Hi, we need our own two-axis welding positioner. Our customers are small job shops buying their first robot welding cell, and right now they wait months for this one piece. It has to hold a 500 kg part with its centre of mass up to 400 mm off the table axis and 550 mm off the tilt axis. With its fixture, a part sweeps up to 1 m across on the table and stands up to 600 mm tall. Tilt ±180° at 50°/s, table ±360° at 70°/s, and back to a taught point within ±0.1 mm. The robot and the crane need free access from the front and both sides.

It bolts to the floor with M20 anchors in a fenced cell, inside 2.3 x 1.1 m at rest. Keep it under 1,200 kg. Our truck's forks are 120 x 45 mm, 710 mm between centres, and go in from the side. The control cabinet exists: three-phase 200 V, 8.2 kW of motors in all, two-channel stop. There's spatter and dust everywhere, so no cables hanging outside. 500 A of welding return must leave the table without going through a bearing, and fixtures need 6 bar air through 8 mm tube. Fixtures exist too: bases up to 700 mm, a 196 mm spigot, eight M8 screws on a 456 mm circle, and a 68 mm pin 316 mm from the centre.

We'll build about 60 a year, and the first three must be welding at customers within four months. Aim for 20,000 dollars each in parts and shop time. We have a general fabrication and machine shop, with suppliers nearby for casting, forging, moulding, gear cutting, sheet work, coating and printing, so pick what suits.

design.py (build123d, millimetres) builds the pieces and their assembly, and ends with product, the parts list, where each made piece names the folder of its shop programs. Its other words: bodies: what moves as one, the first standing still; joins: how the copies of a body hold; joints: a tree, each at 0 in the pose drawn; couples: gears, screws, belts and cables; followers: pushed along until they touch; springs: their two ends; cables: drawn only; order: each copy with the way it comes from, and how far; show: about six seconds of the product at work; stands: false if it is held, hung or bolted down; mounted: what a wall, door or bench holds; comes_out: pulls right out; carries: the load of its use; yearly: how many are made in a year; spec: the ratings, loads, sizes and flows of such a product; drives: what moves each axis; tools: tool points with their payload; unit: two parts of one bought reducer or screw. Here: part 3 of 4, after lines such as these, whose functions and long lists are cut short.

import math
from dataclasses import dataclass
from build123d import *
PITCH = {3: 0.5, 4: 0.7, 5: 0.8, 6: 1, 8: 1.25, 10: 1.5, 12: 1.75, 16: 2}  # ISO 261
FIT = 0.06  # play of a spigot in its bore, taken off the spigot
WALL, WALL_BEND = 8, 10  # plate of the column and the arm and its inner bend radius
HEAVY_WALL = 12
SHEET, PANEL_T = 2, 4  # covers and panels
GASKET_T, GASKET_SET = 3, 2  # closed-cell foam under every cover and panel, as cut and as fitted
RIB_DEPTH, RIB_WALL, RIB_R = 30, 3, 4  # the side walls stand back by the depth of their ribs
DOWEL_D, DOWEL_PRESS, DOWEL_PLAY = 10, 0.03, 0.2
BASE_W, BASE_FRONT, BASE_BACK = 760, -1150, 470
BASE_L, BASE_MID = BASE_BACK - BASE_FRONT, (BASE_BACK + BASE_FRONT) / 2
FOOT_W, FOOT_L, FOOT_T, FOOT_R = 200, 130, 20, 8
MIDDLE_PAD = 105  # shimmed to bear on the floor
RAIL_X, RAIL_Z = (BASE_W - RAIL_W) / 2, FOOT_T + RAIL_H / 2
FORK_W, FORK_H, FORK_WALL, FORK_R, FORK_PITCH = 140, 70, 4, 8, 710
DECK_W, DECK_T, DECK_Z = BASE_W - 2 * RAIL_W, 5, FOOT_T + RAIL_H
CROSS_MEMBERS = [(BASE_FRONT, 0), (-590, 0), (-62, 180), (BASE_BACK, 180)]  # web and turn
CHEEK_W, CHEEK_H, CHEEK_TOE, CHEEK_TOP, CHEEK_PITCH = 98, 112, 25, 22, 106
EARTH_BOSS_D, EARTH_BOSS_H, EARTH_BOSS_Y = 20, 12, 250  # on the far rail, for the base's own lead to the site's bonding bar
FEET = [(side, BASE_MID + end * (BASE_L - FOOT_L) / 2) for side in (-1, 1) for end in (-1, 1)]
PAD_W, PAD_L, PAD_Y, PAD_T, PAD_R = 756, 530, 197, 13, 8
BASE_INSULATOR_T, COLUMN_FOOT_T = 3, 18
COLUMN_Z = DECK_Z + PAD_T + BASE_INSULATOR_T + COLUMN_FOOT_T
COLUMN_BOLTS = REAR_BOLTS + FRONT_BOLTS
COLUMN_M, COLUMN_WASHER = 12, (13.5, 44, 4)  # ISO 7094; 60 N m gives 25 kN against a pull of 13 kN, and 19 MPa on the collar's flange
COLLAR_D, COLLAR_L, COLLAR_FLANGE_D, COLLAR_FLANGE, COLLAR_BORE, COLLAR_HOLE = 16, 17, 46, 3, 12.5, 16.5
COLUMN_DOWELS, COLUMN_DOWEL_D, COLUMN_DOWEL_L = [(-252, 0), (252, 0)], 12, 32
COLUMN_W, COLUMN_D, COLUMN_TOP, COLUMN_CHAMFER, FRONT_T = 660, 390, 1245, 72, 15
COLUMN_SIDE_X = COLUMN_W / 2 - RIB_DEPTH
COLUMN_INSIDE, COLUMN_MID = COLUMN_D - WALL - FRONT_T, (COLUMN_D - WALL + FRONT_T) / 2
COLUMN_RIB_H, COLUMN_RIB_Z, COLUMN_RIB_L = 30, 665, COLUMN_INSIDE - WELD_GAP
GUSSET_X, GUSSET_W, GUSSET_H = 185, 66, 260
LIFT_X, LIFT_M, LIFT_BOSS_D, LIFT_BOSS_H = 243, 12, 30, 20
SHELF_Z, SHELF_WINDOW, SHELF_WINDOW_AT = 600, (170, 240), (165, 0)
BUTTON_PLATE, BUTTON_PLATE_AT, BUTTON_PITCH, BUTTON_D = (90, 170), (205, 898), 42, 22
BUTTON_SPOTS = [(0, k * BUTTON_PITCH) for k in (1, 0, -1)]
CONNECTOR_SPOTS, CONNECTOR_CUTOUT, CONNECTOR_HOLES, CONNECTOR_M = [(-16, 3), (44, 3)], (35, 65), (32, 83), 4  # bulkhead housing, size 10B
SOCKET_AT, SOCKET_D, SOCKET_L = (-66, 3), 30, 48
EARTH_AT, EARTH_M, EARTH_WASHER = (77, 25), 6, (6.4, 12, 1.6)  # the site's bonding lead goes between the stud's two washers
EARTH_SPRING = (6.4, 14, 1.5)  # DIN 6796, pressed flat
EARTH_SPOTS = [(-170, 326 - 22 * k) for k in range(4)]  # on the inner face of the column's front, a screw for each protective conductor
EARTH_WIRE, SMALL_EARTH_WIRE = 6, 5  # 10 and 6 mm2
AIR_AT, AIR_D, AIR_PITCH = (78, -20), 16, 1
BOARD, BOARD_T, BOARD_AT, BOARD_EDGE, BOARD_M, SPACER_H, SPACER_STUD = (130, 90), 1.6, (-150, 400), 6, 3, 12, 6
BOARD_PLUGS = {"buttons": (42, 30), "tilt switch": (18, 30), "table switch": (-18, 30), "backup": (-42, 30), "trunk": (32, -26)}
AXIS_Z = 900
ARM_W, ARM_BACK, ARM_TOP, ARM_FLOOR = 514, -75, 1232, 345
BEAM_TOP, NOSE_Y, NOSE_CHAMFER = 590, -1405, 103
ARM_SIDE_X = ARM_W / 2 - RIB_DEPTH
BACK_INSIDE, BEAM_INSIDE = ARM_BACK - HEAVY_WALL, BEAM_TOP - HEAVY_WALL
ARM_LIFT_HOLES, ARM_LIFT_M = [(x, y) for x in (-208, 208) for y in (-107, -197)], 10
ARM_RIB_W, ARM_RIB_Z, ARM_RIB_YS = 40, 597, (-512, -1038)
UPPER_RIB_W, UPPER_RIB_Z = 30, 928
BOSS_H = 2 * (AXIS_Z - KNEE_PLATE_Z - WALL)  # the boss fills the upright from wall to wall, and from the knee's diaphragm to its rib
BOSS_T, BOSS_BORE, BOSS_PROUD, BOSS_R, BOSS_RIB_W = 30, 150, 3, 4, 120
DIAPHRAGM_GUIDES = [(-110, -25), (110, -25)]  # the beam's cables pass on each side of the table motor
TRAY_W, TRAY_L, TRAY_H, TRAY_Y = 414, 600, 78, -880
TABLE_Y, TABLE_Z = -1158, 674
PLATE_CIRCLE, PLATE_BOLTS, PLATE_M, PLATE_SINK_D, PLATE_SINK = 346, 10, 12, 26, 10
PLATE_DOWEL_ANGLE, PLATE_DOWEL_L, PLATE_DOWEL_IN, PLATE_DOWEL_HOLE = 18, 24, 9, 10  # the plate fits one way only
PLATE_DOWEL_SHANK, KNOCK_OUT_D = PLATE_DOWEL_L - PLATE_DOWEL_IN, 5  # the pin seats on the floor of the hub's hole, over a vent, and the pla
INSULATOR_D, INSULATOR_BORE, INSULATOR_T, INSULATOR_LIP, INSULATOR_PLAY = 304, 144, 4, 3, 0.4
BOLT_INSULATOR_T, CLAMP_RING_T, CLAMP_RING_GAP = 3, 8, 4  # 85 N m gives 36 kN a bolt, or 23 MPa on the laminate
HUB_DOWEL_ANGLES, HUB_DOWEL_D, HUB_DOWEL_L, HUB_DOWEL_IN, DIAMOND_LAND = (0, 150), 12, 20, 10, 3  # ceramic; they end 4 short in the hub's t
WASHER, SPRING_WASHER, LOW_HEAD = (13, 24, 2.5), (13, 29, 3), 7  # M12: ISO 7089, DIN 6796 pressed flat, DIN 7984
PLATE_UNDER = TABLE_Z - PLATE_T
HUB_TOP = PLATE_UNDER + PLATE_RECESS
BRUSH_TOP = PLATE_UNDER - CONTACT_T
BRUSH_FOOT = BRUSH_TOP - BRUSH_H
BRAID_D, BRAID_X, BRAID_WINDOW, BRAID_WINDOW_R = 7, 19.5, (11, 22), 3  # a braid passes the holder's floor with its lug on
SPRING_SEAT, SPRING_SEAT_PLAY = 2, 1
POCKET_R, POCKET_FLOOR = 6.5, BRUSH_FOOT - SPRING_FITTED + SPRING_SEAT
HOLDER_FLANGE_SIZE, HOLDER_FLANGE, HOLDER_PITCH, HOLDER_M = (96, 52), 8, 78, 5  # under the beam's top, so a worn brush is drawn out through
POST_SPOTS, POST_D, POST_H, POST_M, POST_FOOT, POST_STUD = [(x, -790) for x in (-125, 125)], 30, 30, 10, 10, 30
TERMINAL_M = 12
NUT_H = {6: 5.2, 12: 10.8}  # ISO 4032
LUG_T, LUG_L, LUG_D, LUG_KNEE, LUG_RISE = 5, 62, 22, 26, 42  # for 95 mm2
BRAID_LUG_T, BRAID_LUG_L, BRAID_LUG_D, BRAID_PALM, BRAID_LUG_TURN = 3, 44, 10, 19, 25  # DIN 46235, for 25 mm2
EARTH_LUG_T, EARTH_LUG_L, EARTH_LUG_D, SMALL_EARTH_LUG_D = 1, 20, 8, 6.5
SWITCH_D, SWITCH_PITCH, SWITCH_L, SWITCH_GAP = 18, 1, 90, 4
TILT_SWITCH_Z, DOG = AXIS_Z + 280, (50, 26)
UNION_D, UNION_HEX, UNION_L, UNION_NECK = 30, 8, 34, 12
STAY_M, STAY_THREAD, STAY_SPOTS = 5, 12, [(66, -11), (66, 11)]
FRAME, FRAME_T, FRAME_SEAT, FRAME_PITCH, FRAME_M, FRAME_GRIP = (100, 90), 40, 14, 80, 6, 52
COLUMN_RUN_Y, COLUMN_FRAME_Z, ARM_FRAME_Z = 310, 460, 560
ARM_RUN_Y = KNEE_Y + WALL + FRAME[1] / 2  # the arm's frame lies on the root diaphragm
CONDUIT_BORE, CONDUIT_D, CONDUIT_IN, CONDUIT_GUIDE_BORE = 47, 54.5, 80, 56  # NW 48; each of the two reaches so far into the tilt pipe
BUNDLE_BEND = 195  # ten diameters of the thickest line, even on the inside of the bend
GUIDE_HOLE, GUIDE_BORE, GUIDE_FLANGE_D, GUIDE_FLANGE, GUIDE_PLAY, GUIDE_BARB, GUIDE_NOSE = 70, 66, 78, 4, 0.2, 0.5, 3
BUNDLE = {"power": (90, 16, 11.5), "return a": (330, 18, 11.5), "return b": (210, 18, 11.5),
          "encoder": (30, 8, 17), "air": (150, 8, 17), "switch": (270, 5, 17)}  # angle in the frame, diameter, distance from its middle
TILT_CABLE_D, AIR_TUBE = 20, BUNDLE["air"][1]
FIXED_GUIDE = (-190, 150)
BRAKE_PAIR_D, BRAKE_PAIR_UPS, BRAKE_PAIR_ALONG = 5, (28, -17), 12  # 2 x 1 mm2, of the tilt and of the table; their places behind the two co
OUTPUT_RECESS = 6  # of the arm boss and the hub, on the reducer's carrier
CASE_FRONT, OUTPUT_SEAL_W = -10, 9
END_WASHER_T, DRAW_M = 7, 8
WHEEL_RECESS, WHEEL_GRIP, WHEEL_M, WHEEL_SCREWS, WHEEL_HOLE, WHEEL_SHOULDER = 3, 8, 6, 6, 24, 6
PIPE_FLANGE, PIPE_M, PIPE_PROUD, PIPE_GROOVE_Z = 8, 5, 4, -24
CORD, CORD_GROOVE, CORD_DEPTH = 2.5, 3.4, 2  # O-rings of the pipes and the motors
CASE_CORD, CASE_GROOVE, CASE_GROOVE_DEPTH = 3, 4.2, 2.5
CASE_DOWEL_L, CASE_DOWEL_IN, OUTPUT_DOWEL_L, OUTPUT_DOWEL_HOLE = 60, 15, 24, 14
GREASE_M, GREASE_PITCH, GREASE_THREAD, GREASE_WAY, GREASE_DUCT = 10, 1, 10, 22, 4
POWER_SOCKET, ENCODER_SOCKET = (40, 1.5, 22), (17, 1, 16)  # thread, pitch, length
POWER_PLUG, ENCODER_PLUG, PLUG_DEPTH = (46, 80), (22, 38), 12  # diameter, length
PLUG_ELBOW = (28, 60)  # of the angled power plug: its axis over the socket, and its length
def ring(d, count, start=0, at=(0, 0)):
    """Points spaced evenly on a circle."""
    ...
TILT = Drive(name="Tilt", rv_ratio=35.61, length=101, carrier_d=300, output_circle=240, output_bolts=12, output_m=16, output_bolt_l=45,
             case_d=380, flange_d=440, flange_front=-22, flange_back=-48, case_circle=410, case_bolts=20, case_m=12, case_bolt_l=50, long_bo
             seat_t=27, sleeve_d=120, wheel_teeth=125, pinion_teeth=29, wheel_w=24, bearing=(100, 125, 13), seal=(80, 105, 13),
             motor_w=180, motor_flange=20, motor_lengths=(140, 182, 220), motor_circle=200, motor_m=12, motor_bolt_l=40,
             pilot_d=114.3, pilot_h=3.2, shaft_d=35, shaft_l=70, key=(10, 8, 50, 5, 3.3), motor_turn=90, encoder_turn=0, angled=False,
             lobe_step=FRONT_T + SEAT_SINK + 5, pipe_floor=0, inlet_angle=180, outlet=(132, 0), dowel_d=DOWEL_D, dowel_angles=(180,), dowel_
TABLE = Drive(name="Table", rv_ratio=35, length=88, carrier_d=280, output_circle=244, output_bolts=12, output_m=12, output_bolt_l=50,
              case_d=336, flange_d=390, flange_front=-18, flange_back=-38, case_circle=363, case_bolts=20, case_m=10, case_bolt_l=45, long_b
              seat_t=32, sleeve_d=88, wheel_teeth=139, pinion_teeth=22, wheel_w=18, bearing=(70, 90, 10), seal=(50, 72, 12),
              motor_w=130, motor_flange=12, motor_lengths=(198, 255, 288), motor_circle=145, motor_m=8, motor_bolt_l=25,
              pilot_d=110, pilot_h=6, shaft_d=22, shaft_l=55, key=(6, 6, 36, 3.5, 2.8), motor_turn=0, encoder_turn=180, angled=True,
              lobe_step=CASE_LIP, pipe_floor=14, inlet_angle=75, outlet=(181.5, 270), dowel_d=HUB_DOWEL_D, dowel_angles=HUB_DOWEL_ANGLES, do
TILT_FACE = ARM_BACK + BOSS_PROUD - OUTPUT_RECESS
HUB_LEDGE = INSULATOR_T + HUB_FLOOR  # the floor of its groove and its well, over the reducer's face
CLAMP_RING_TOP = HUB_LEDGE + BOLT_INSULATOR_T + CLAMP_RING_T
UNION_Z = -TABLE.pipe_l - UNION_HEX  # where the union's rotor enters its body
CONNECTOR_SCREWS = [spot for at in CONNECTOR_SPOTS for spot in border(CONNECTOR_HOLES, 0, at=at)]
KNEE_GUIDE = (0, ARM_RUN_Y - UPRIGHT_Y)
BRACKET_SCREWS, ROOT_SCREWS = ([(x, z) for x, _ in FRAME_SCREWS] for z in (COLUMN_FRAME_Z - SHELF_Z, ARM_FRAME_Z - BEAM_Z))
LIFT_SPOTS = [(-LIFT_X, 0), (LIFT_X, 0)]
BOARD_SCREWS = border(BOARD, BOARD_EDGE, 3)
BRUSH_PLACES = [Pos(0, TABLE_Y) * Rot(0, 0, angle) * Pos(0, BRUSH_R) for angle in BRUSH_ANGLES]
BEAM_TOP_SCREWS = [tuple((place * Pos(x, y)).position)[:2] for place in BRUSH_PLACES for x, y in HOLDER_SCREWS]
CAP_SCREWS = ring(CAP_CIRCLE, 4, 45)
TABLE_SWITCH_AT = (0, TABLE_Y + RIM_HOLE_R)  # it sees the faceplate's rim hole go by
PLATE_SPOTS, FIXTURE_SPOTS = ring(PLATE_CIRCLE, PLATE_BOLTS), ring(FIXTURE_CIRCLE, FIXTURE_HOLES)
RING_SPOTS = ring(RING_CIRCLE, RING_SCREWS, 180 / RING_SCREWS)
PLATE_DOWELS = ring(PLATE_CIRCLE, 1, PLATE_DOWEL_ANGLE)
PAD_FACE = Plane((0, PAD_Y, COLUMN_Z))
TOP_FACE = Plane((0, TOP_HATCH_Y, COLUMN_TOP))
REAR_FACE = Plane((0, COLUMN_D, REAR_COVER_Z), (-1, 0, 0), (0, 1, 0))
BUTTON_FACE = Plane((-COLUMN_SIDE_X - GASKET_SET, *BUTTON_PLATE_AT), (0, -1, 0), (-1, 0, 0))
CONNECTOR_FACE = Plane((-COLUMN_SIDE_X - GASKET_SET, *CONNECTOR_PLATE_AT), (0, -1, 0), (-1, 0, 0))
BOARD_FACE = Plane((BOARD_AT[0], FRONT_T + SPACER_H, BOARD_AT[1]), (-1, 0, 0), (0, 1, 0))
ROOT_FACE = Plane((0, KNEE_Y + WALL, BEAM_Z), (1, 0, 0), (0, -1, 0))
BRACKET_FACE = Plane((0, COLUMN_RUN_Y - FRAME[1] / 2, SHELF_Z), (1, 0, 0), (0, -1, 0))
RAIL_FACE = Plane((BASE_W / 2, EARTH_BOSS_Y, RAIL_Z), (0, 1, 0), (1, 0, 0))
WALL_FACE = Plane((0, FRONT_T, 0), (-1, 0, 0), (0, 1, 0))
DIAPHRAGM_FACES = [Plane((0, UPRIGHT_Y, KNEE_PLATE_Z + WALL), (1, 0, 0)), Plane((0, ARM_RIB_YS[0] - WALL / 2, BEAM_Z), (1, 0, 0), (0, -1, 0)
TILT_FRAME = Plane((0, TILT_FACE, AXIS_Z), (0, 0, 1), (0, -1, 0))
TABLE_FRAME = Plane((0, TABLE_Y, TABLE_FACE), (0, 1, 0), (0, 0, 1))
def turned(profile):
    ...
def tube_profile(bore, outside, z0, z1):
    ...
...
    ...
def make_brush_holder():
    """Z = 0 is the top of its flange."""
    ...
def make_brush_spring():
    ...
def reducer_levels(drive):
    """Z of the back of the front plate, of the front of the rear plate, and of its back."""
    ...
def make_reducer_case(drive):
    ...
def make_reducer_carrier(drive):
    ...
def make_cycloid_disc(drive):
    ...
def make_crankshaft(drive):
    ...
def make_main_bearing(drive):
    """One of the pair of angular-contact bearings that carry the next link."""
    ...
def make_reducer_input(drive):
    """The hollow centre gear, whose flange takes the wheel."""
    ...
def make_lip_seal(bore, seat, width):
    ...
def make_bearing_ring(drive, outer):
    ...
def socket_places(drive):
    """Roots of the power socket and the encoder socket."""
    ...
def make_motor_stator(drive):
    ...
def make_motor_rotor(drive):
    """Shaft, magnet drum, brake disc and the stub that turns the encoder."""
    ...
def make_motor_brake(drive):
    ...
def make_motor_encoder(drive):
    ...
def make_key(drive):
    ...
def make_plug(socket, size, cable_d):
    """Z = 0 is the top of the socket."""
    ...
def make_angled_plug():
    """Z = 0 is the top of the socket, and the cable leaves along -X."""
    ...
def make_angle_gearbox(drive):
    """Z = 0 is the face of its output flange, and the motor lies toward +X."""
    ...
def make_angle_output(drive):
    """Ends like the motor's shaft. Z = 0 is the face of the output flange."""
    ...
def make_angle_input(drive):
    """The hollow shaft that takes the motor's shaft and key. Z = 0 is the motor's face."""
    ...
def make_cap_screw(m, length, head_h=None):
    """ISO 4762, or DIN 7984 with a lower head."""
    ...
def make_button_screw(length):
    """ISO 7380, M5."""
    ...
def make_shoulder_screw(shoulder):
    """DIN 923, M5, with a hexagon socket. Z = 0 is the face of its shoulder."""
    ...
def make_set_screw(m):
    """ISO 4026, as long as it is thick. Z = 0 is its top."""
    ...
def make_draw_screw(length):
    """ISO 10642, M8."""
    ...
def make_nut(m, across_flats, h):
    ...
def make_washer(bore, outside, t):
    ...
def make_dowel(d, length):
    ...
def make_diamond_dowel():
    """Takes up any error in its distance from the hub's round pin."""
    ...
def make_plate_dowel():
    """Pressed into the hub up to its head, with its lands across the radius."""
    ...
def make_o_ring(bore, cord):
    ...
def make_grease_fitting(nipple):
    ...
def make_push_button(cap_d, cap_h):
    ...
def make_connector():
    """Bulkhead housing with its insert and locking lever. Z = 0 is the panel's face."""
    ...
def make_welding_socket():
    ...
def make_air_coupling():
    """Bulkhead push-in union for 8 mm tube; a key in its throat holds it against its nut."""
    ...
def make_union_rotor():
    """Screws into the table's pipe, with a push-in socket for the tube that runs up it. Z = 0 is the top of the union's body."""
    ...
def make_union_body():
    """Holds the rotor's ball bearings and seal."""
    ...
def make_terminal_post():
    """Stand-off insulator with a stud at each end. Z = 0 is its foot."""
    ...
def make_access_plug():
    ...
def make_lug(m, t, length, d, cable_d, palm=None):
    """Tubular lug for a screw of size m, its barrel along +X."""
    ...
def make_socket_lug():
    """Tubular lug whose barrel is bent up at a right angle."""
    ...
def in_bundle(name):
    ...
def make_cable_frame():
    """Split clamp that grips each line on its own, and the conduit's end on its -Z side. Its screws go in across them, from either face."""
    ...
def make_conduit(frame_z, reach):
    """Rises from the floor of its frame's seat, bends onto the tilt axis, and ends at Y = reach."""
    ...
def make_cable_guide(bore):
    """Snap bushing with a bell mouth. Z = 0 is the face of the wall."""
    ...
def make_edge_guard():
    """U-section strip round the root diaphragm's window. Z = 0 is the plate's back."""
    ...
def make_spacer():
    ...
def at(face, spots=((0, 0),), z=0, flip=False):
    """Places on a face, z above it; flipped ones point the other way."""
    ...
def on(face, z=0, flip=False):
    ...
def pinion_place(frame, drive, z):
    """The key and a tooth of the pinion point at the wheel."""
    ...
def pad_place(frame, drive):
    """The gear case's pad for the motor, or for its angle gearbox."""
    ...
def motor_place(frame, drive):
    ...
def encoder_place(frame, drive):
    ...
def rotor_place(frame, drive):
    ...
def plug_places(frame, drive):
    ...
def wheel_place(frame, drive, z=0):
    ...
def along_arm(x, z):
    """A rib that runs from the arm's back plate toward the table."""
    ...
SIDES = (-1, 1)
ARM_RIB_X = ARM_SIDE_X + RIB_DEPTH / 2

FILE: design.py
BUTTON_PANEL, CONNECTOR_PANEL = BUTTON_FACE.offset(PANEL_T), CONNECTOR_FACE.offset(PANEL_T)
SOCKET_END = CONNECTOR_PANEL.location * Pos(*SOCKET_AT, -SOCKET_L)
SOCKET_LUGS = [on(SOCKET_END, -k * LUG_T, True) * Rot(0, 0, turn) for k, turn in enumerate((-90, 90))]
POSTS = at(Plane.XY, POST_SPOTS, BEAM_INSIDE, True)
# On each post: the return's lug, a lug for each braid, a plain washer, a spring washer and the nut.
RETURN_LUGS = [on(post, POST_H) * Rot(0, 0, -90) for post in POSTS]
BRAID_LUGS = [on(post, POST_H + LUG_T + k * BRAID_LUG_T) * Rot(0, 0, 90 - side * BRAID_LUG_TURN) for post in POSTS for k, side in enumerate(SIDES)]
POST_STACKS = [on(post, POST_H + LUG_T + 2 * BRAID_LUG_T) for post in POSTS]
SWITCH_TIPS = [Pos(0, ARM_BACK + HEAVY_WALL + SWITCH_GAP, TILT_SWITCH_Z) * Rot(90, 0, 0), Pos(*TABLE_SWITCH_AT, PLATE_UNDER - SWITCH_GAP)]
STUD_INSIDE, STUD_OUTSIDE = at(CONNECTOR_FACE, [EARTH_AT], flip=True)[0], at(CONNECTOR_PANEL, [EARTH_AT])[0]
# Each earth lug has a screw of its own, with a plain washer and a spring washer. A lead from the site goes between two plain washers.
EARTH_LUGS = [*at(WALL_FACE, [(-x, z) for x, z in EARTH_SPOTS]), on(STUD_INSIDE, NUT_H[EARTH_M]) * Rot(0, 0, 70)]
SITE_TERMINALS = [on(STUD_OUTSIDE, NUT_H[EARTH_M]), on(RAIL_FACE, EARTH_BOSS_H)]
EARTH_STACKS = [on(lug, EARTH_LUG_T) for lug in EARTH_LUGS] + [on(terminal, EARTH_WASHER[2]) for terminal in SITE_TERMINALS]
*WALL_HEADS, STUD_HEAD, STUD_NUT, BOSS_HEAD = [on(stack, EARTH_WASHER[2] + EARTH_SPRING[2]) for stack in EARTH_STACKS]
CABLE_FRAMES = [Plane((0, COLUMN_RUN_Y, COLUMN_FRAME_Z), (-1, 0, 0), (0, 0, -1)).location, Plane((0, ARM_RUN_Y, ARM_FRAME_Z), (1, 0, 0), (0, 0, -1)).location]
CABLE_GUIDES = at(Plane.XY, [FIXED_GUIDE], SHELF_Z + WALL) + at(DIAPHRAGM_FACES[1], DIAPHRAGM_GUIDES)

CONDUIT_GUIDES = [Pos(0, COLUMN_RUN_Y, SHELF_Z + WALL), on(TILT_FRAME), on(TILT_FRAME, -TILT.pipe_l, True), *at(DIAPHRAGM_FACES[0], [KNEE_GUIDE])]
TRAY_PLACE = Pos(0, TRAY_Y, ARM_FLOOR - GASKET_SET - PANEL_T)
TABLE_FACE_PLANE = Plane((0, TABLE_Y, TABLE_Z))
BOTH = ((TILT_FRAME, TILT), (TABLE_FRAME, TABLE))


# ================================================================ harness
UP, DOWN, FORE, AFT, NEAR, FAR = (0, 0, 1), (0, 0, -1), (0, -1, 0), (0, 1, 0), (-1, 0, 0), (1, 0, 0)
# Between the column's frame and the arm's, 1.18 m apart, the lines lie loose in two conduits and pass two bends, so a tilt of 180 degrees twists each
# by 153 degrees a metre. They wind round each other in the straight pipe; the conduits slide in their guides and give the 8 mm that this takes.
# Beyond the frames nothing moves.
BUNDLE_WAY = [("frame", (0, COLUMN_RUN_Y, COLUMN_FRAME_Z - FRAME_T / 2), UP), ("frame", (0, COLUMN_RUN_Y, AXIS_Z - BUNDLE_BEND), UP), ("frame", (0, COLUMN_RUN_Y - BUNDLE_BEND, AXIS_Z), FORE),
              ("arm", (0, ARM_RUN_Y + BUNDLE_BEND, AXIS_Z), FORE), ("arm", (0, ARM_RUN_Y, AXIS_Z - BUNDLE_BEND), DOWN), ("arm", (0, ARM_RUN_Y, ARM_FRAME_Z - FRAME_T / 2), DOWN)]
BEAM_LINES = {"power": (0, 16, 270), "return b": (0, 16, 90), "air": (0, 22, 180), "return a": (1, 16, 90), "encoder": (1, 22, 315), "switch": (1, 22, 180)}  # guide, radius and angle
FIXED_LINES = {"power": (17, 200), "encoder": (22, 90), "switch": (22, 30), "buttons": (22, -30), "stop": (22, -90)}  # radius and angle in their guide


def bundled(name):
    """One cable's way from the column's frame, through the tilt axis, to the arm's frame."""
    return [(body, tuple(at(Plane(point, FAR, way), in_bundle(name))[0].position), way) for body, point, way in BUNDLE_WAY]


def through_beam(name):
    """One cable's place in its guide in the beam's diaphragm."""
    k, r, angle = BEAM_LINES[name]
    return leaves("arm", CABLE_GUIDES[1 + k], FORE, (*ring(2 * r, 1, angle)[0], -WALL / 2))


def through_shelf(name):
    """One cable's way through the guide of the cables that stay in the column."""
    r, angle = FIXED_LINES[name]
    return [("frame", (*ring(2 * r, 1, angle, FIXED_GUIDE)[0], SHELF_Z + z), UP) for z in (-25, 35)]


def leaves(body, place, way, offset=(0, 0, 0)):
    return body, tuple((place * Pos(*offset)).position), way


def from_connector(k, up, along=0):
    return leaves("frame", at(CONNECTOR_PANEL, CONNECTOR_SPOTS)[k], FAR, (along, up, -22))


def from_board(name, way=AFT, above=0):
    return leaves("frame", on(BOARD_FACE), way, (*BOARD_PLUGS[name], BOARD_T + above))


def into_plug(body, frame, drive, k, way):
    end = (POWER_PLUG, ENCODER_PLUG)[k][1] - PLUG_DEPTH
    return [leaves(body, plug_places(frame, drive)[k], way, (0, 0, z)) for z in (end + 12, end - 6)]


def into_angled_plug():
    rise, length = PLUG_ELBOW
    return [leaves("arm", plug_places(TABLE_FRAME, TABLE)[0], FORE, (-x, 0, rise)) for x in (length + 12, length - 6)]


def into_lug(body, place, reach, d=LUG_D):
    """Points along a lug's barrel, in the order given."""
    way = tuple(Plane(place).x_dir * (1 if reach[-1] > reach[0] else -1))
    return [leaves(body, place, way, (x, 0, d / 2)) for x in reach]


def from_socket(k):
    return [leaves("frame", SOCKET_LUGS[k], FAR, (LUG_KNEE, 0, z)) for z in (LUG_RISE / 2, LUG_RISE + 5)]


def braid(k, side):
    """From a brush's foot down through its holder, and in a slack bow to its post."""
    foot = BRUSH_PLACES[k] * Pos(side * BRAID_X, 0)
    return cable(BRAID_D, "copper", leaves(f"brush {k + 1}", foot, DOWN, (0, 0, BRUSH_FOOT)), leaves("arm", foot, DOWN, (0, 0, BEAM_INSIDE - 15)),
                 leaves("arm", Pos(0, 36) * foot, AFT, (0, 0, BEAM_INSIDE - 50)), *into_lug("arm", BRAID_LUGS[2 * k + (side > 0)], (BRAID_LUG_L + 2, 2 * TERMINAL_M + 1), BRAID_LUG_D))


def to_earth(k, d=EARTH_LUG_D):
    """The last bend of a protective conductor, and its end in its lug on the column's front."""
    return [leaves("frame", EARTH_LUGS[k], FORE, (EARTH_LUG_L + 45, 0, 40 + d / 2)), *into_lug("frame", EARTH_LUGS[k], (EARTH_LUG_L + 5, 14), d)]


def brake_pair(up):
    """A motor cable's brake pair: from its contacts in the signal connector, in a half circle, to where the cable's jacket ends behind the power connector."""
    start, end = from_connector(1, up, -BRAKE_PAIR_ALONG), from_connector(0, up, BRAKE_PAIR_ALONG)
    (x, y, z), r = start[1], math.dist(start[1], end[1]) / 2
    return cable(BRAKE_PAIR_D, "black rubber", start, ("frame", (x + r, y + r, z), AFT), ("frame", end[1], NEAR))


def at_button(k, way, up=0, behind=42):
    return leaves("frame", at(BUTTON_PANEL, BUTTON_SPOTS)[k], way, (0, up, -behind))


def cable(d, finish, *through):
    return {"d": d, "finish": finish, "through": list(through)}


# ================================================================ lists for the product
GREY, LIGHT_GREY = "#868686 paint", "#c6c6c6 paint"
ROTARY_UNION = "rotary air union on ball bearings, 10 bar, M16x1, push-in ends for 8 mm tube"
ANGLE_GEARBOX = "right-angle spiral bevel gearbox 1:1, 45 N m, 68 N m peak, 3000 rpm, greased for life, 130 servo flange at both ends"
CONDUIT = "corrugated robot conduit NW 48, polyurethane, with a smooth end sleeve, cut to length"
STEEL, SHEET_STEEL, LAMINATE, FOAM = "mild steel S235", "steel DC01", "phenolic laminate", "foam"
# The gears are cut last, from bar that is sold quenched and tempered to 300 HB, so no quench moves their flanks or faces.
# At the rated torques the flanks bear 510 and 470 MPa, against 740.
GEAR_STEEL = "alloy steel 42CrMo4"


def copies(name, count, first=1):
    return [f"{name}-{k}" for k in range(first, first + count)]


def ones(*names):
    return [f"{name}-1" for name in names]


def made(material, finish, *names, **words):
    return {name: {"folder": name.lower().replace(" ", "_"), "material": material, "finish": finish, **words} for name in names}


def standard(size, finish, *names):
    return {name: {"bought": size, "finish": finish} for name in names}


def bought(what, material, finish, grams, threads=()):
    return {"bought": what, "material": material, "finish": finish, "grams": grams, "threads": list(threads)}


def threads(male, d, z0, z1, spots=((0, 0),), pitch=None, face=Plane.XY):
    return [{"male": male, "d": d, "pitch": pitch or PITCH[d], "from": tuple(face.from_local_coords((x, y, z0))), "to": tuple(face.from_local_coords((x, y, z1)))} for x, y in spots]


def drive_pieces(drive, reducer, reducer_grams, motor, motor_grams):
    n, (power, encoder), face = drive.name, socket_places(drive), drive.wheel_top - WHEEL_RECESS
    bearing = "deep-groove ball bearing {} x {} x {}".format(*drive.bearing)
    port = threads(False, GREASE_M, drive.outlet_z, drive.outlet_z - GREASE_THREAD, drive.grease_outlet, GREASE_PITCH)
    reducer_parts = {"reducer case": ("dark grey paint", port * drive.case_outlet), "main bearing": ("steel", []), "cycloid disc": ("steel", []), "crankshaft": ("steel", []),
                     "reducer carrier": ("steel", threads(False, drive.output_m, 0, -26, drive.output_spots) + threads(False, PIPE_M, -PIPE_FLANGE, -PIPE_FLANGE - 11, drive.pipe_spots)
                                         + port * (not drive.case_outlet)),
                     "centre gear": ("steel", threads(False, WHEEL_M, face, face + 14, drive.wheel_spots))}
    motor_parts = {"motor": ("black paint", threads(True, POWER_SOCKET[0], 8, POWER_SOCKET[2], pitch=POWER_SOCKET[1], face=power)), "brake": ("dark grey paint", []),
                   "rotor": ("steel", threads(False, DRAW_M, drive.shaft_l, drive.shaft_l - 20)),
                   "encoder": ("black paint", threads(True, ENCODER_SOCKET[0], 2, ENCODER_SOCKET[2], pitch=ENCODER_SOCKET[1], face=encoder))}
    return {**made("aluminium 6061-T6", "aluminium", f"{n} gear case"), **made(GEAR_STEEL, "steel", f"{n} wheel", f"{n} pinion"),
            **made("steel C45", "steel", f"{n} pipe", **({"threads": threads(False, AIR_D, -drive.pipe_l, drive.pipe_floor - drive.pipe_l, pitch=AIR_PITCH)} if drive.pipe_floor else {})),
            **made("steel C45", "blackened steel", f"{n} end washer"),
            **{f"{n} {part}": bought(reducer, "steel", finish, grams, tapped) for (part, (finish, tapped)), grams in zip(reducer_parts.items(), reducer_grams)},
            **{f"{n} {part}": bought(motor, "steel", finish, grams, tapped) for (part, (finish, tapped)), grams in zip(motor_parts.items(), motor_grams)},
            **{f"{n} bearing {part}": bought(bearing, "steel", "steel", 2 * drive.bearing[0] - 60) for part in ("outer", "inner")},
            f"{n} pipe seal": bought("radial lip seal DIN 3760 {} x {} x {} NBR".format(*drive.seal), "rubber NBR", "black rubber", drive.pipe_d - 10),
            f"{n} output seal": bought(f"radial lip seal {drive.carrier_d} x {drive.race_d} x {OUTPUT_SEAL_W} NBR", "rubber NBR", "black rubber", drive.carrier_d - 40),
            f"{n} key": bought("parallel key DIN 6885 A {} x {} x {}".format(*drive.key), "steel", "steel", round(math.prod(drive.key[:3]) * 0.0075)),
            **standard(f"ORING {drive.case_d - 2 * CASE_GROOVE_DEPTH:g}x{CASE_CORD}", "black rubber", f"{n} case O-ring"),
            **standard(f"ORING {drive.pipe_d - 2 * CORD_DEPTH}x{CORD}", "black rubber", f"{n} pipe O-ring"),
            **standard(f"ORING {drive.motor_cord}x{CORD}", "black rubber", f"{n} motor O-ring"),
            **standard(f"ISO4762 M{drive.case_m}x{drive.case_bolt_l}", "blackened steel", f"{n} case bolt"),
            **standard(f"ISO4762 M{drive.case_m}x{drive.long_bolt_l}", "blackened steel", f"{n} long bolt"),
            **standard(f"ISO4762 M{drive.motor_m}x{drive.motor_bolt_l}", "blackened steel", f"{n} motor bolt")}


def own(drive, name, count=1):
    """A drive's share of a piece that both drives have."""
    return copies(name, count, 1 + count * (drive is TABLE))


def parts(drive, *names):
    return ones(*[f"{drive.name} {name}" for name in names])


def reducer_fixed(drive):
    return parts(drive, "reducer case") + copies(f"{drive.name} main bearing", 2)


def reducer_output(drive):
    return parts(drive, "reducer carrier") + copies(f"{drive.name} cycloid disc", 2) + copies(f"{drive.name} crankshaft", 3)


def drive_fixed(drive):
    n = drive.name
    return (reducer_fixed(drive) + parts(drive, "output seal", "case O-ring", "gear case", "bearing outer", "pipe seal", "motor", "brake", "encoder", "motor O-ring")
            + copies(f"{n} case bolt", len(drive.case_spots)) + copies(f"{n} long bolt", 4) + copies(f"{n} motor bolt", 4)
            + [own(drive, name)[0] for name in ("Case dowel", "Grease nipple", "Encoder plug")] + own(drive, "Grease plug") * drive.case_outlet)


def drive_output(drive):
    return reducer_output(drive) + parts(drive, "pipe", "pipe O-ring") + own(drive, "Pipe screw", 4) + own(drive, "Grease plug") * (not drive.case_outlet)


def pinion_body(drive):
    return f"{drive.name.lower()} {'pinion' if drive.angled else 'rotor'}"


def drive_bodies(drive):
    n, shaft = drive.name.lower(), ones("Gearbox output") if drive.angled else parts(drive, "rotor")
    return {f"{n} gear": parts(drive, "centre gear", "wheel", "bearing inner") + own(drive, "Wheel screw", WHEEL_SCREWS),
            pinion_body(drive): shaft + parts(drive, "key", "pinion", "end washer") + own(drive, "Draw screw")}


def drive_joints(frame, drive, fixed, moving, limit):
    n, axis = drive.name.lower(), tuple(frame.z_dir)
    return [{"name": n, "type": "hinge", "on": fixed, "moves": moving, "at": tuple(frame.origin), "axis": axis, "range": [-limit, limit]},
            {"name": f"{n} gear", "type": "hinge", "on": fixed, "moves": f"{n} gear", "at": tuple(frame.from_local_coords((0, 0, drive.wheel_top))), "axis": axis},
            {"name": pinion_body(drive), "type": "hinge", "on": fixed, "moves": pinion_body(drive), "at": tuple(pad_place(frame, drive).position), "axis": axis}]


def drive_couples(drive):
    n = drive.name.lower()
    return [{"follows": f"{n} gear", "drive": n, "ratio": drive.rv_ratio, "between": parts(drive, "centre gear", "reducer carrier"), "unit": True},
            {"follows": pinion_body(drive), "drive": f"{n} gear", "ratio": -drive.gear_ratio, "between": parts(drive, "pinion", "wheel")}]


def drive_joins(drive, seat):
    return [parts(drive, "bearing inner", "wheel") + ["press"], parts(drive, "pipe seal", "gear case") + ["press"],
            parts(drive, "output seal", "reducer case") + ["press"], own(drive, "Case dowel") + [seat, "press"]]


def welds(pieces, onto):
    """MAG fillet welds."""
    return [[piece, other, "weld"] for piece in pieces for other in onto]


def put(names, way=None, travel=60):
    return {"put": names, "from": tuple(way), "travel": travel} if way else {"put": names}


def steer(names, *path):
    """Pieces that reach their place through an opening; the moves run from the place outward."""
    return {"put": names, "path": list(path)}


def thread(names):
    """A hose or strip that is fed into its place by hand."""
    return {"put": names, "in_place": "threaded"}


def build(name, way, travel, *steps):
    """A group that is built aside and then put in; a list of moves in place of way and travel is its path."""
    return [{"group": name, "steps": list(steps)}, put([f"@{name}"], way, travel) if travel else {"put": [f"@{name}"], "path": way}]


def covered(name, gasket_name, way, travel=60):
    """A cover gets its gasket on the bench."""
    return build(name.lower(), way, travel, put(ones(name)), put(ones(gasket_name), -Vector(way)))


def drive_steps(frame, drive, case_path, motor_path):
    n, out, back = drive.name, frame.z_dir, -frame.z_dir
    motor = [put(parts(drive, "motor", "brake", "encoder", "rotor"))]
    if drive.angled:
        motor += [put(["Table key-2"], NEAR), put(ones("Angle gearbox", "Gearbox input", "Gearbox output"), FORE, 80), put(copies("Table motor bolt", 4, 5), AFT, 300)]
    return [put(own(drive, "Case dowel"), out, 120),
            *build(f"{n} reducer", out, 240, put(reducer_fixed(drive) + reducer_output(drive) + parts(drive, "centre gear")), put(parts(drive, "output seal") + own(drive, "Grease plug"), out),
                   put(parts(drive, "case O-ring"), back), put(parts(drive, "wheel"), back), put(own(drive, "Wheel screw", WHEEL_SCREWS), back),
                   put(parts(drive, "bearing outer", "bearing inner"), back)),
            put(copies(f"{n} case bolt", len(drive.case_spots)), out, 100),
            *build(f"{n} gear case", case_path, None, put(parts(drive, "gear case")), put(parts(drive, "pipe seal"), back),
                   put(own(drive, "Grease nipple"), back), put(parts(drive, "motor O-ring"), back)),
            put(copies(f"{n} long bolt", 4), back, 340),
            *build(f"{n} pipe", out, 220, put(parts(drive, "pipe")), put(parts(drive, "pipe O-ring"), back, 200)), put(own(drive, "Pipe screw", 4), out),
            *build(f"{n} motor", motor_path, None, *motor, put(parts(drive, "key"), -frame.x_dir), put(parts(drive, "pinion"), out, 80),
                   put(parts(drive, "end washer"), out), put(own(drive, "Draw screw"), out)),
            put(copies(f"{n} motor bolt", 4), back, 340)]


HUB_PINS = ones("Hub dowel", "Diamond dowel")
GASKETS = {"Top gasket": "Top hatch", "Rear gasket": "Rear cover", "Button gasket": "Button plate", "Connector gasket": "Connector plate",
           "Arm gasket": "Arm hatch", "Hand gasket": "Hand cover", "Tray gasket": "Tray flange"}
ARM_WELDMENT = (ones("Arm floor", "Arm back", "Arm boss", "Root diaphragm", "Boss rib", "Beam top", "Table seat", "Arm front", "Arm top", "Switch dog")
                + copies("Arm side", 2) + copies("Diaphragm", 2) + copies("Arm rib", 6) + copies("Upper rib", 2))

if __name__ == "__main__":
    rail, fork_tube, cross_member, foot, middle_pad, cheek = make_rail(), make_fork_tube(), make_cross_member(), make_foot(), make_middle_pad(), make_cheek()
    collar, sleeve, tray_side, table_key = make_insulating_collar(), make_bolt_sleeve(), make_tray_side(), make_key(TABLE)
    column_washer, washer, spring_washer, earth_washer, earth_spring = (make_washer(*size) for size in (COLUMN_WASHER, WASHER, SPRING_WASHER, EARTH_WASHER, EARTH_SPRING))
    column_rib, column_gusset, lifting_boss, ceramic_dowel = make_column_rib(), make_column_gusset(), make_lifting_boss(), make_dowel(COLUMN_DOWEL_D - FIT / 2, COLUMN_DOWEL_L)
    arm_side, arm_rib, upper_rib, diaphragm, access_plug = make_arm_side(), make_arm_rib(), make_upper_rib(), make_diaphragm(), make_access_plug()
    brush, holder, spring, post, post_nut = make_brush(), make_brush_holder(), make_brush_spring(), make_terminal_post(), make_nut(TERMINAL_M, 18, NUT_H[TERMINAL_M])
    socket_lug, braid_lug = make_socket_lug(), make_lug(TERMINAL_M, BRAID_LUG_T, BRAID_LUG_L, BRAID_LUG_D, BRAID_D, BRAID_PALM)
    cable_guide, conduit_guide, column_plug, arm_plug = make_cable_guide(GUIDE_BORE), make_cable_guide(CONDUIT_GUIDE_BORE), make_set_screw(LIFT_M), make_set_screw(ARM_LIFT_M)
    lug, earth_lug, earth_nut = make_lug(TERMINAL_M, LUG_T, LUG_L, LUG_D, BUNDLE["return a"][1]), make_lug(EARTH_M, EARTH_LUG_T, EARTH_LUG_L, EARTH_LUG_D, EARTH_WIRE), make_nut(EARTH_M, 10, NUT_H[EARTH_M])
    connector, push_button, button_nut, cable_frame, spacer = make_connector(), make_push_button(BUTTON_D, 13), make_nut(BUTTON_D, 27, 5), make_cable_frame(), make_spacer()
    air_coupling, air_nut, switch, switch_nut = make_air_coupling(), make_nut(AIR_D, 19, 5), turned(tube_profile(0, SWITCH_D, -SWITCH_L, 0)), make_nut(SWITCH_D, 24, 4)
    nipple, grease_plug, case_dowel = make_grease_fitting(True), make_grease_fitting(False), make_dowel(DOWEL_D, CASE_DOWEL_L)
    power_plug, encoder_plug = make_plug(POWER_SOCKET, POWER_PLUG, TILT_CABLE_D), make_plug(ENCODER_SOCKET, ENCODER_PLUG, BUNDLE["encoder"][1])
    button_screw, draw_screw, plate_bolt = make_button_screw(10), make_draw_screw(25), make_cap_screw(PLATE_M, 30, LOW_HEAD)
    cover_screw, panel_screw = (make_shoulder_screw(GASKET_SET + t) for t in (SHEET, PANEL_T))
    m3x6, m4x8, m5x16, m6x12, m6x20, m6x60, m12x45 = (make_cap_screw(*size) for size in ((3, 6), (4, 8), (5, 16), (6, 12), (6, 20), (6, 60), (12, 45)))
    tilt_case_bolt, tilt_long_bolt, arm_bolt = (make_cap_screw(*size) for size in ((TILT.case_m, TILT.case_bolt_l), (TILT.case_m, TILT.long_bolt_l), (TILT.output_m, TILT.output_bolt_l)))
    table_case_bolt, table_long_bolt, hub_bolt = (make_cap_screw(*size) for size in ((TABLE.case_m, TABLE.case_bolt_l), (TABLE.case_m, TABLE.long_bolt_l), (TABLE.output_m, TABLE.output_bolt_l, LOW_HEAD)))
    tilt_motor_bolt, table_motor_bolt = (make_cap_screw(drive.motor_m, drive.motor_bolt_l) for drive in (TILT, TABLE))
    tilt_main, tilt_disc, tilt_crank = make_main_bearing(TILT), make_cycloid_disc(TILT), make_crankshaft(TILT)
    table_main, table_disc, table_crank = make_main_bearing(TABLE), make_cycloid_disc(TABLE), make_crankshaft(TABLE)
    tilt_front, tilt_rear, tilt_back = reducer_levels(TILT)
    table_front, table_rear, table_back = reducer_levels(TABLE)

    assembly = Compound(children=[
        *[Pos(side * RAIL_X, BASE_MID, RAIL_Z) * rail for side in SIDES],  # Rail
        *[Pos(0, BASE_MID + end * FORK_PITCH / 2, RAIL_Z) * fork_tube for end in SIDES],  # Fork tube
        *[Pos(0, y, FOOT_T) * Rot(0, 0, turn) * cross_member for y, turn in CROSS_MEMBERS],  # Cross member
        Pos(0, BASE_MID, DECK_Z - DECK_T) * make_deck(),  # Deck-1
        *[Pos(side * BASE_W / 2, y) * Rot(0, 0, 90 - 90 * side) * foot for side, y in FEET],  # Foot
        *[Pos(side * (DECK_W + MIDDLE_PAD) / 2, BASE_MID) * middle_pad for side in SIDES],  # Middle pad
        *[Pos(side * BASE_W / 2, y + end * CHEEK_PITCH / 2, FOOT_T) * Rot(90, 90 - 90 * side, 0) * Pos(0, 0, -WALL / 2) * cheek for side, y in FEET for end in SIDES],  # Cheek
        on(RAIL_FACE) * make_earth_boss(),  # Earth boss-1
        Pos(0, PAD_Y, DECK_Z) * make_column_pad(),  # Column pad-1
        Pos(0, PAD_Y, DECK_Z + PAD_T) * make_base_insulator(),  # Base insulator-1
        *[Pos(x, PAD_Y + y, DECK_Z + 1) * ceramic_dowel for x, y in COLUMN_DOWELS],  # Ceramic dowel

        on(PAD_FACE, -COLUMN_FOOT_T) * make_column_foot(),  # Column foot-1
        on(Plane.XZ, -FRONT_T) * make_column_front(),  # Column front-1
        on(Plane.YZ, -COLUMN_SIDE_X) * make_column_near_side(),  # Column near side-1
        on(Plane.YZ, COLUMN_SIDE_X - WALL) * make_column_far_side(),  # Column far side-1
        Location() * make_column_back(),  # Column back-1
        Pos(0, COLUMN_MID, SHELF_Z) * make_shelf(),  # Shelf-1
        on(BRACKET_FACE) * make_frame_bracket(),  # Frame bracket-1
        *[Pos(side * (COLUMN_W - RIB_DEPTH) / 2, COLUMN_D - WALL, COLUMN_RIB_Z) * Rot(90, 0, 0) * column_rib for side in SIDES],  # Column rib
        *[on(Plane((side * GUSSET_X, 0, COLUMN_Z), (0, -1, 0), (-1, 0, 0)), -HEAVY_WALL / 2) * column_gusset for side in SIDES],  # Column gusset
        *[place * lifting_boss for place in at(TOP_FACE, LIFT_SPOTS, -WALL - LIFT_BOSS_H)],  # Lifting boss
        on(TILT_FRAME, TILT.seat_back) * make_tilt_seat(),  # Tilt seat-1
        *[place * collar for place in at(PAD_FACE, COLUMN_BOLTS)],  # Insulating collar
        *[place * column_washer for place in at(PAD_FACE, COLUMN_BOLTS, COLLAR_FLANGE)],  # Column washer
        *[place * m12x45 for place in at(PAD_FACE, COLUMN_BOLTS, COLLAR_FLANGE + COLUMN_WASHER[2])],  # Column bolt

        on(TILT_FRAME) * make_reducer_case(TILT),  # Tilt reducer case-1
        on(TILT_FRAME) * make_reducer_carrier(TILT),  # Tilt reducer carrier-1
        *[on(TILT_FRAME, z) * tilt_main for z in (tilt_front, tilt_back)],  # Tilt main bearing
        *[on(TILT_FRAME, z + 0.5) * tilt_disc for z in (tilt_rear, (tilt_rear + tilt_front) / 2)],  # Tilt cycloid disc
        *[place * tilt_crank for place in at(TILT_FRAME, ring(2 * TILT.crank_r, 3))],  # Tilt crankshaft
        on(TILT_FRAME, CASE_FRONT, True) * make_lip_seal(TILT.carrier_d - FIT, TILT.race_d, OUTPUT_SEAL_W),  # Tilt output seal-1
        wheel_place(TILT_FRAME, TILT) * make_reducer_input(TILT),  # Tilt centre gear-1
        on(TILT_FRAME, 6 - TILT.length) * make_o_ring(TILT.case_d - 2 * CASE_GROOVE_DEPTH, CASE_CORD),  # Tilt case O-ring-1
        *[place * tilt_case_bolt for place in at(TILT_FRAME, TILT.case_spots, TILT.flange_front)],  # Tilt case bolt
        *[place * tilt_long_bolt for place in at(TILT_FRAME, TILT.long_spots, TILT.motor_face, True)],  # Tilt long bolt
        wheel_place(TILT_FRAME, TILT, TILT.wheel_top) * make_tilt_wheel(),  # Tilt wheel-1
        on(TILT_FRAME, TILT.seat_back) * make_tilt_gear_case(),  # Tilt gear case-1
        on(TILT_FRAME, TILT.seat_back - TILT.room_depth, True) * make_bearing_ring(TILT, True),  # Tilt bearing outer-1
        on(TILT_FRAME, TILT.seat_back - TILT.room_depth, True) * make_bearing_ring(TILT, False),  # Tilt bearing inner-1
        on(TILT_FRAME, TILT.motor_face) * make_lip_seal(*TILT.seal),  # Tilt pipe seal-1
        on(TILT_FRAME) * make_tilt_pipe(),  # Tilt pipe-1
        on(TILT_FRAME, PIPE_GROOVE_Z) * make_o_ring(TILT.pipe_d - 2 * CORD_DEPTH, CORD),  # Tilt pipe O-ring-1
        motor_place(TILT_FRAME, TILT) * make_motor_stator(TILT),  # Tilt motor-1
        motor_place(TILT_FRAME, TILT) * make_motor_brake(TILT),  # Tilt brake-1
        encoder_place(TILT_FRAME, TILT) * make_motor_encoder(TILT),  # Tilt encoder-1
        rotor_place(TILT_FRAME, TILT) * make_motor_rotor(TILT),  # Tilt rotor-1
        rotor_place(TILT_FRAME, TILT) * make_key(TILT),  # Tilt key-1
        pinion_place(TILT_FRAME, TILT, TILT.pinion_top) * make_tilt_pinion(),  # Tilt pinion-1
        pinion_place(TILT_FRAME, TILT, TILT.pinion_top) * make_tilt_end_washer(),  # Tilt end washer-1
        on(pad_place(TILT_FRAME, TILT), CORD_DEPTH / 2) * make_o_ring(TILT.motor_cord, CORD),  # Tilt motor O-ring-1
        *[place * tilt_motor_bolt for place in at(TILT_FRAME, TILT.motor_spots, TILT.motor_face - TILT.motor_flange, True)],  # Tilt motor bolt

        Location() * make_arm_floor(),  # Arm floor-1
        on(Plane.XZ, -ARM_BACK) * make_arm_back(),  # Arm back-1
        on(TILT_FRAME, -OUTPUT_RECESS) * make_arm_boss(),  # Arm boss-1
        *[on(Plane.YZ, side * (ARM_SIDE_X - WALL / 2) - WALL / 2) * arm_side for side in SIDES],  # Arm side
        *[on(face, -WALL) * diaphragm for face in DIAPHRAGM_FACES],  # Diaphragm
        on(ROOT_FACE) * make_root_diaphragm(),  # Root diaphragm-1
        Pos(0, BACK_INSIDE, AXIS_Z + BOSS_H / 2) * make_boss_rib(),  # Boss rib-1
        Pos(0, 0, BEAM_INSIDE) * make_beam_top(),  # Beam top-1
        on(TABLE_FRAME, TABLE.seat_back) * make_table_seat(),  # Table seat-1
        Location() * make_arm_front(),  # Arm front-1
        Pos(0, 0, ARM_TOP - HEAVY_WALL) * make_arm_top(),  # Arm top-1
        *[along_arm(side * ARM_RIB_X, ARM_RIB_Z) * arm_rib for side in SIDES],  # Arm rib
        *[Pos(side * ARM_RIB_X, y, ARM_FLOOR + WALL) * Rot(0, 0, 180) * arm_rib for side in SIDES for y in ARM_RIB_YS],  # Arm rib
        *[along_arm(side * ARM_RIB_X, UPPER_RIB_Z) * upper_rib for side in SIDES],  # Upper rib

        Pos(0, ARM_BACK, TILT_SWITCH_Z) * Rot(-90, 0, 0) * make_switch_dog(),  # Switch dog-1
        *[place * arm_bolt for place in at(TILT_FRAME, TILT.output_spots, BOSS_T - OUTPUT_RECESS)],  # Arm bolt

        on(TABLE_FRAME) * make_reducer_case(TABLE),  # Table reducer case-1
        on(TABLE_FRAME) * make_reducer_carrier(TABLE),  # Table reducer carrier-1
        *[on(TABLE_FRAME, z) * table_main for z in (table_front, table_back)],  # Table main bearing
        *[on(TABLE_FRAME, z + 0.5) * table_disc for z in (table_rear, (table_rear + table_front) / 2)],  # Table cycloid disc
        *[place * table_crank for place in at(TABLE_FRAME, ring(2 * TABLE.crank_r, 3))],  # Table crankshaft
        on(TABLE_FRAME, CASE_FRONT, True) * make_lip_seal(TABLE.carrier_d - FIT, TABLE.race_d, OUTPUT_SEAL_W),  # Table output seal-1
        wheel_place(TABLE_FRAME, TABLE) * make_reducer_input(TABLE),  # Table centre gear-1
        on(TABLE_FRAME, 6 - TABLE.length) * make_o_ring(TABLE.case_d - 2 * CASE_GROOVE_DEPTH, CASE_CORD),  # Table case O-ring-1
        *[place * table_case_bolt for place in at(TABLE_FRAME, TABLE.case_spots, TABLE.flange_front)],  # Table case bolt
        *[place * table_long_bolt for place in at(TABLE_FRAME, TABLE.long_spots, TABLE.motor_face, True)],  # Table long bolt
        wheel_place(TABLE_FRAME, TABLE, TABLE.wheel_top) * make_table_wheel(),  # Table wheel-1
        on(TABLE_FRAME, TABLE.seat_back) * make_table_gear_case(),  # Table gear case-1
        on(TABLE_FRAME, TABLE.seat_back - TABLE.room_depth, True) * make_bearing_ring(TABLE, True),  # Table bearing outer-1
        on(TABLE_FRAME, TABLE.seat_back - TABLE.room_depth, True) * make_bearing_ring(TABLE, False),  # Table bearing inner-1
        on(TABLE_FRAME, TABLE.motor_face) * make_lip_seal(*TABLE.seal),  # Table pipe seal-1
        on(TABLE_FRAME) * make_table_pipe(),  # Table pipe-1
        on(TABLE_FRAME, PIPE_GROOVE_Z) * make_o_ring(TABLE.pipe_d - 2 * CORD_DEPTH, CORD),  # Table pipe O-ring-1
        motor_place(TABLE_FRAME, TABLE) * make_motor_stator(TABLE),  # Table motor-1
        motor_place(TABLE_FRAME, TABLE) * make_motor_brake(TABLE),  # Table brake-1
        encoder_place(TABLE_FRAME, TABLE) * make_motor_encoder(TABLE),  # Table encoder-1
        rotor_place(TABLE_FRAME, TABLE) * make_motor_rotor(TABLE),  # Table rotor-1
        pad_place(TABLE_FRAME, TABLE) * make_angle_gearbox(TABLE),  # Angle gearbox-1
        rotor_place(TABLE_FRAME, TABLE) * make_angle_input(TABLE),  # Gearbox input-1
        pinion_place(TABLE_FRAME, TABLE, TABLE.motor_face) * make_angle_output(TABLE),  # Gearbox output-1
        *[place * table_key for place in (pinion_place(TABLE_FRAME, TABLE, TABLE.motor_face), rotor_place(TABLE_FRAME, TABLE))],  # Table key
        pinion_place(TABLE_FRAME, TABLE, TABLE.pinion_top) * make_table_pinion(),  # Table pinion-1
        pinion_place(TABLE_FRAME, TABLE, TABLE.pinion_top) * make_table_end_washer(),  # Table end washer-1
        on(pad_place(TABLE_FRAME, TABLE), CORD_DEPTH / 2) * make_o_ring(TABLE.motor_cord, CORD),  # Table motor O-ring-1
        *[place * table_motor_bolt for face in (pad_place(TABLE_FRAME, TABLE), motor_place(TABLE_FRAME, TABLE)) for place in at(face, ring(TABLE.motor_circle, 4, 45), -TABLE.motor_flange, True)],  # Table motor bolt

        *[at(frame, drive.case_dowel, drive.seat_back - CASE_DOWEL_IN)[0] * case_dowel for frame, drive in BOTH],  # Case dowel
        at(TILT_FRAME, TILT.output_dowels, -OUTPUT_DOWEL_L / 2)[0] * make_dowel(DOWEL_D, OUTPUT_DOWEL_L),  # Output dowel-1
        *[place * m6x20 for frame, drive in BOTH for place in at(wheel_place(frame, drive, drive.wheel_top), drive.wheel_spots, -WHEEL_RECESS - WHEEL_GRIP, True)],  # Wheel screw
        *[place * m5x16 for frame, drive in BOTH for place in at(frame, drive.pipe_spots)],  # Pipe screw
        *[pinion_place(frame, drive, drive.pinion_top + END_WASHER_T) * draw_screw for frame, drive in BOTH],  # Draw screw
        *[at(frame, drive.grease_inlet, drive.motor_face, True)[0] * nipple for frame, drive in BOTH],  # Grease nipple
        *[at(frame, drive.grease_outlet, drive.outlet_z)[0] * grease_plug for frame, drive in BOTH],  # Grease plug
        plug_places(TILT_FRAME, TILT)[0] * power_plug,  # Power plug-1
        plug_places(TABLE_FRAME, TABLE)[0] * make_angled_plug(),  # Angled plug-1
        *[plug_places(frame, drive)[1] * encoder_plug for frame, drive in BOTH],  # Encoder plug

        on(TABLE_FRAME) * make_plate_insulator(),  # Plate insulator-1
        at(TABLE_FRAME, TABLE.output_dowels, -HUB_DOWEL_IN)[0] * make_dowel(HUB_DOWEL_D - FIT / 2, HUB_DOWEL_L),  # Hub dowel-1
        at(TABLE_FRAME, TABLE.output_dowels, -HUB_DOWEL_IN)[1] * Rot(0, 0, sum(HUB_DOWEL_ANGLES) / 2) * make_diamond_dowel(),  # Diamond dowel-1
        on(TABLE_FRAME, INSULATOR_T) * make_hub(),  # Hub-1
        on(TABLE_FRAME, HUB_LEDGE) * make_bolt_insulator(),  # Bolt insulator-1
        *[place * sleeve for place in at(TABLE_FRAME, TABLE.output_spots)],  # Bolt sleeve
        on(TABLE_FRAME, CLAMP_RING_TOP - CLAMP_RING_T) * make_clamp_ring(),  # Clamp ring-1
        *[place * spring_washer for place in at(TABLE_FRAME, TABLE.output_spots, CLAMP_RING_TOP)],  # Spring washer
        *[place * hub_bolt for place in at(TABLE_FRAME, TABLE.output_spots, CLAMP_RING_TOP + SPRING_WASHER[2])],  # Hub bolt
        on(TABLE_FRAME, HUB_LEDGE) * make_pipe_cap(),  # Pipe cap-1
        *[place * button_screw for place in at(TABLE_FRAME, CAP_SCREWS, HUB_LEDGE + SHEET)],  # Pipe cap screw
        at(TABLE_FACE_PLANE, PLATE_DOWELS, HUB_TOP - PLATE_DOWEL_SHANK - TABLE_Z)[0] * Rot(0, 0, PLATE_DOWEL_ANGLE + 90) * make_plate_dowel(),  # Plate dowel-1
        Pos(0, TABLE_Y, PLATE_UNDER) * make_faceplate(),  # Faceplate-1
        *[place * washer for place in at(TABLE_FACE_PLANE, PLATE_SPOTS, -PLATE_SINK)],  # Washer
        *[place * plate_bolt for place in at(TABLE_FACE_PLANE, PLATE_SPOTS, WASHER[2] - PLATE_SINK)],  # Plate bolt
        Pos(0, TABLE_Y, BRUSH_TOP) * make_contact_ring(),  # Contact ring-1
        *[place * m5x16 for place in at(TABLE_FACE_PLANE, RING_SPOTS, BRUSH_TOP - TABLE_Z, True)],  # Ring screw
        *[on(place, BEAM_INSIDE) * holder for place in BRUSH_PLACES],  # Brush holder
        *[place * m5x16 for place in at(Plane.XY, BEAM_TOP_SCREWS, BEAM_INSIDE - HOLDER_FLANGE, True)],  # Holder screw
        *[on(place, POCKET_FLOOR - SPRING_SEAT) * spring for place in BRUSH_PLACES],  # Brush spring
        *[on(place, BRUSH_FOOT) * brush for place in BRUSH_PLACES],  # Brush
        *[place * post for place in POSTS],  # Terminal post
        *[place * lug for place in RETURN_LUGS],  # Cable lug
        *[place * braid_lug for place in BRAID_LUGS],  # Braid lug
        *[place * washer for place in POST_STACKS],  # Post washer
        *[on(place, WASHER[2]) * spring_washer for place in POST_STACKS],  # Post spring washer
        *[on(place, WASHER[2] + SPRING_WASHER[2]) * post_nut for place in POST_STACKS],  # Brush nut
        on(TABLE_FRAME, UNION_Z) * make_union_rotor(),  # Union rotor-1
        on(TABLE_FRAME, UNION_Z) * make_union_body(),  # Union body-1
        on(TABLE_FRAME, TABLE.motor_face) * make_union_stay(),  # Union stay-1
        *[place * button_screw for place in at(TABLE_FRAME, STAY_SPOTS, TABLE.motor_face - SHEET, True)],  # Stay screw

        *[place * switch for place in SWITCH_TIPS],  # Home switch
        *[place * switch_nut for place in (Pos(0, FRONT_T, TILT_SWITCH_Z) * Rot(-90, 0, 0), Pos(*TABLE_SWITCH_AT, BEAM_TOP))],  # Switch nut
        *[place * cable_frame for place in CABLE_FRAMES],  # Cable frame
        *[place * m6x60 for place in at(BRACKET_FACE, BRACKET_SCREWS, -FRAME_GRIP, True) + at(ROOT_FACE, ROOT_SCREWS, -FRAME_GRIP, True)],  # Frame screw
        *[place * cable_guide for place in CABLE_GUIDES],  # Cable guide
        *[place * conduit_guide for place in CONDUIT_GUIDES],  # Conduit guide
        on(CABLE_FRAMES[0], FRAME_SEAT - FRAME_T / 2, True) * make_conduit(COLUMN_FRAME_Z, COLUMN_RUN_Y - TILT_FACE - TILT.pipe_l + CONDUIT_IN),  # Column conduit-1
        on(CABLE_FRAMES[1], FRAME_SEAT - FRAME_T / 2, True) * make_conduit(ARM_FRAME_Z, TILT_FACE + CONDUIT_IN - ARM_RUN_Y),  # Arm conduit-1
        on(ROOT_FACE) * make_edge_guard(),  # Edge guard-1
        *[place * spacer for place in at(BOARD_FACE, BOARD_SCREWS, -SPACER_H)],  # Spacer
        on(BOARD_FACE) * make_junction_board(),  # Junction board-1
        *[place * m3x6 for place in at(BOARD_FACE, BOARD_SCREWS, BOARD_T)],  # Board screw
        on(BUTTON_FACE) * make_button_plate(),  # Button plate-1
        on(BUTTON_FACE) * make_button_gasket(),  # Button gasket-1
        *[place * push_button for place in at(BUTTON_PANEL, BUTTON_SPOTS[:2])],  # Push button
        at(BUTTON_PANEL, BUTTON_SPOTS)[2] * make_push_button(26, 18),  # Stop button-1
        *[place * button_nut for place in at(BUTTON_FACE, BUTTON_SPOTS, flip=True)],  # Button nut
        on(CONNECTOR_FACE) * make_connector_plate(),  # Connector plate-1
        on(CONNECTOR_FACE) * make_connector_gasket(),  # Connector gasket-1
        at(CONNECTOR_PANEL, CONNECTOR_SPOTS)[0] * connector,  # Power connector-1
        at(CONNECTOR_PANEL, CONNECTOR_SPOTS)[1] * connector,  # Signal connector-1
        *[place * m4x8 for place in at(CONNECTOR_PANEL, CONNECTOR_SCREWS, 4)],  # Connector screw
        at(CONNECTOR_PANEL, [SOCKET_AT])[0] * make_welding_socket(),  # Welding socket-1
        at(CONNECTOR_FACE, [SOCKET_AT], flip=True)[0] * make_nut(SOCKET_D, 36, 6),  # Socket nut-1
        *[place * socket_lug for place in SOCKET_LUGS],  # Socket lug
        on(SOCKET_END, -2 * LUG_T, True) * spring_washer,  # Socket washer-1
        on(SOCKET_END, -2 * LUG_T - SPRING_WASHER[2], True) * make_cap_screw(TERMINAL_M, 30),  # Socket bolt-1
        STUD_HEAD * make_cap_screw(EARTH_M, 30),  # Earth stud-1
        *[place * earth_nut for place in (STUD_INSIDE, STUD_OUTSIDE, STUD_NUT)],  # Earth nut
        *[place * earth_washer for place in EARTH_STACKS + SITE_TERMINALS],  # Earth washer
        *[on(place, EARTH_WASHER[2]) * earth_spring for place in EARTH_STACKS],  # Earth spring washer
        EARTH_LUGS[0] * make_lug(EARTH_M, EARTH_LUG_T, EARTH_LUG_L, SMALL_EARTH_LUG_D, SMALL_EARTH_WIRE),  # Small earth lug-1
        *[place * earth_lug for place in EARTH_LUGS[1:]],  # Earth lug
        *[place * m6x12 for place in (*WALL_HEADS, BOSS_HEAD)],  # Earth screw
        *[place * air_coupling for place in (at(CONNECTOR_PANEL, [AIR_AT])[0], on(TABLE_FRAME, HUB_LEDGE, True))],  # Air coupling
        *[place * air_nut for place in (at(CONNECTOR_FACE, [AIR_AT], flip=True)[0], on(TABLE_FRAME, HUB_LEDGE + SHEET), on(TABLE_FRAME, UNION_Z - UNION_L - SHEET, True))],  # Coupling nut

        on(TOP_FACE, GASKET_SET) * make_top_hatch(),  # Top hatch-1
        on(TOP_FACE, GASKET_SET) * make_top_gasket(),  # Top gasket-1
        on(REAR_FACE, GASKET_SET) * make_rear_cover(),  # Rear cover-1
        on(REAR_FACE, GASKET_SET) * make_rear_gasket(),  # Rear gasket-1
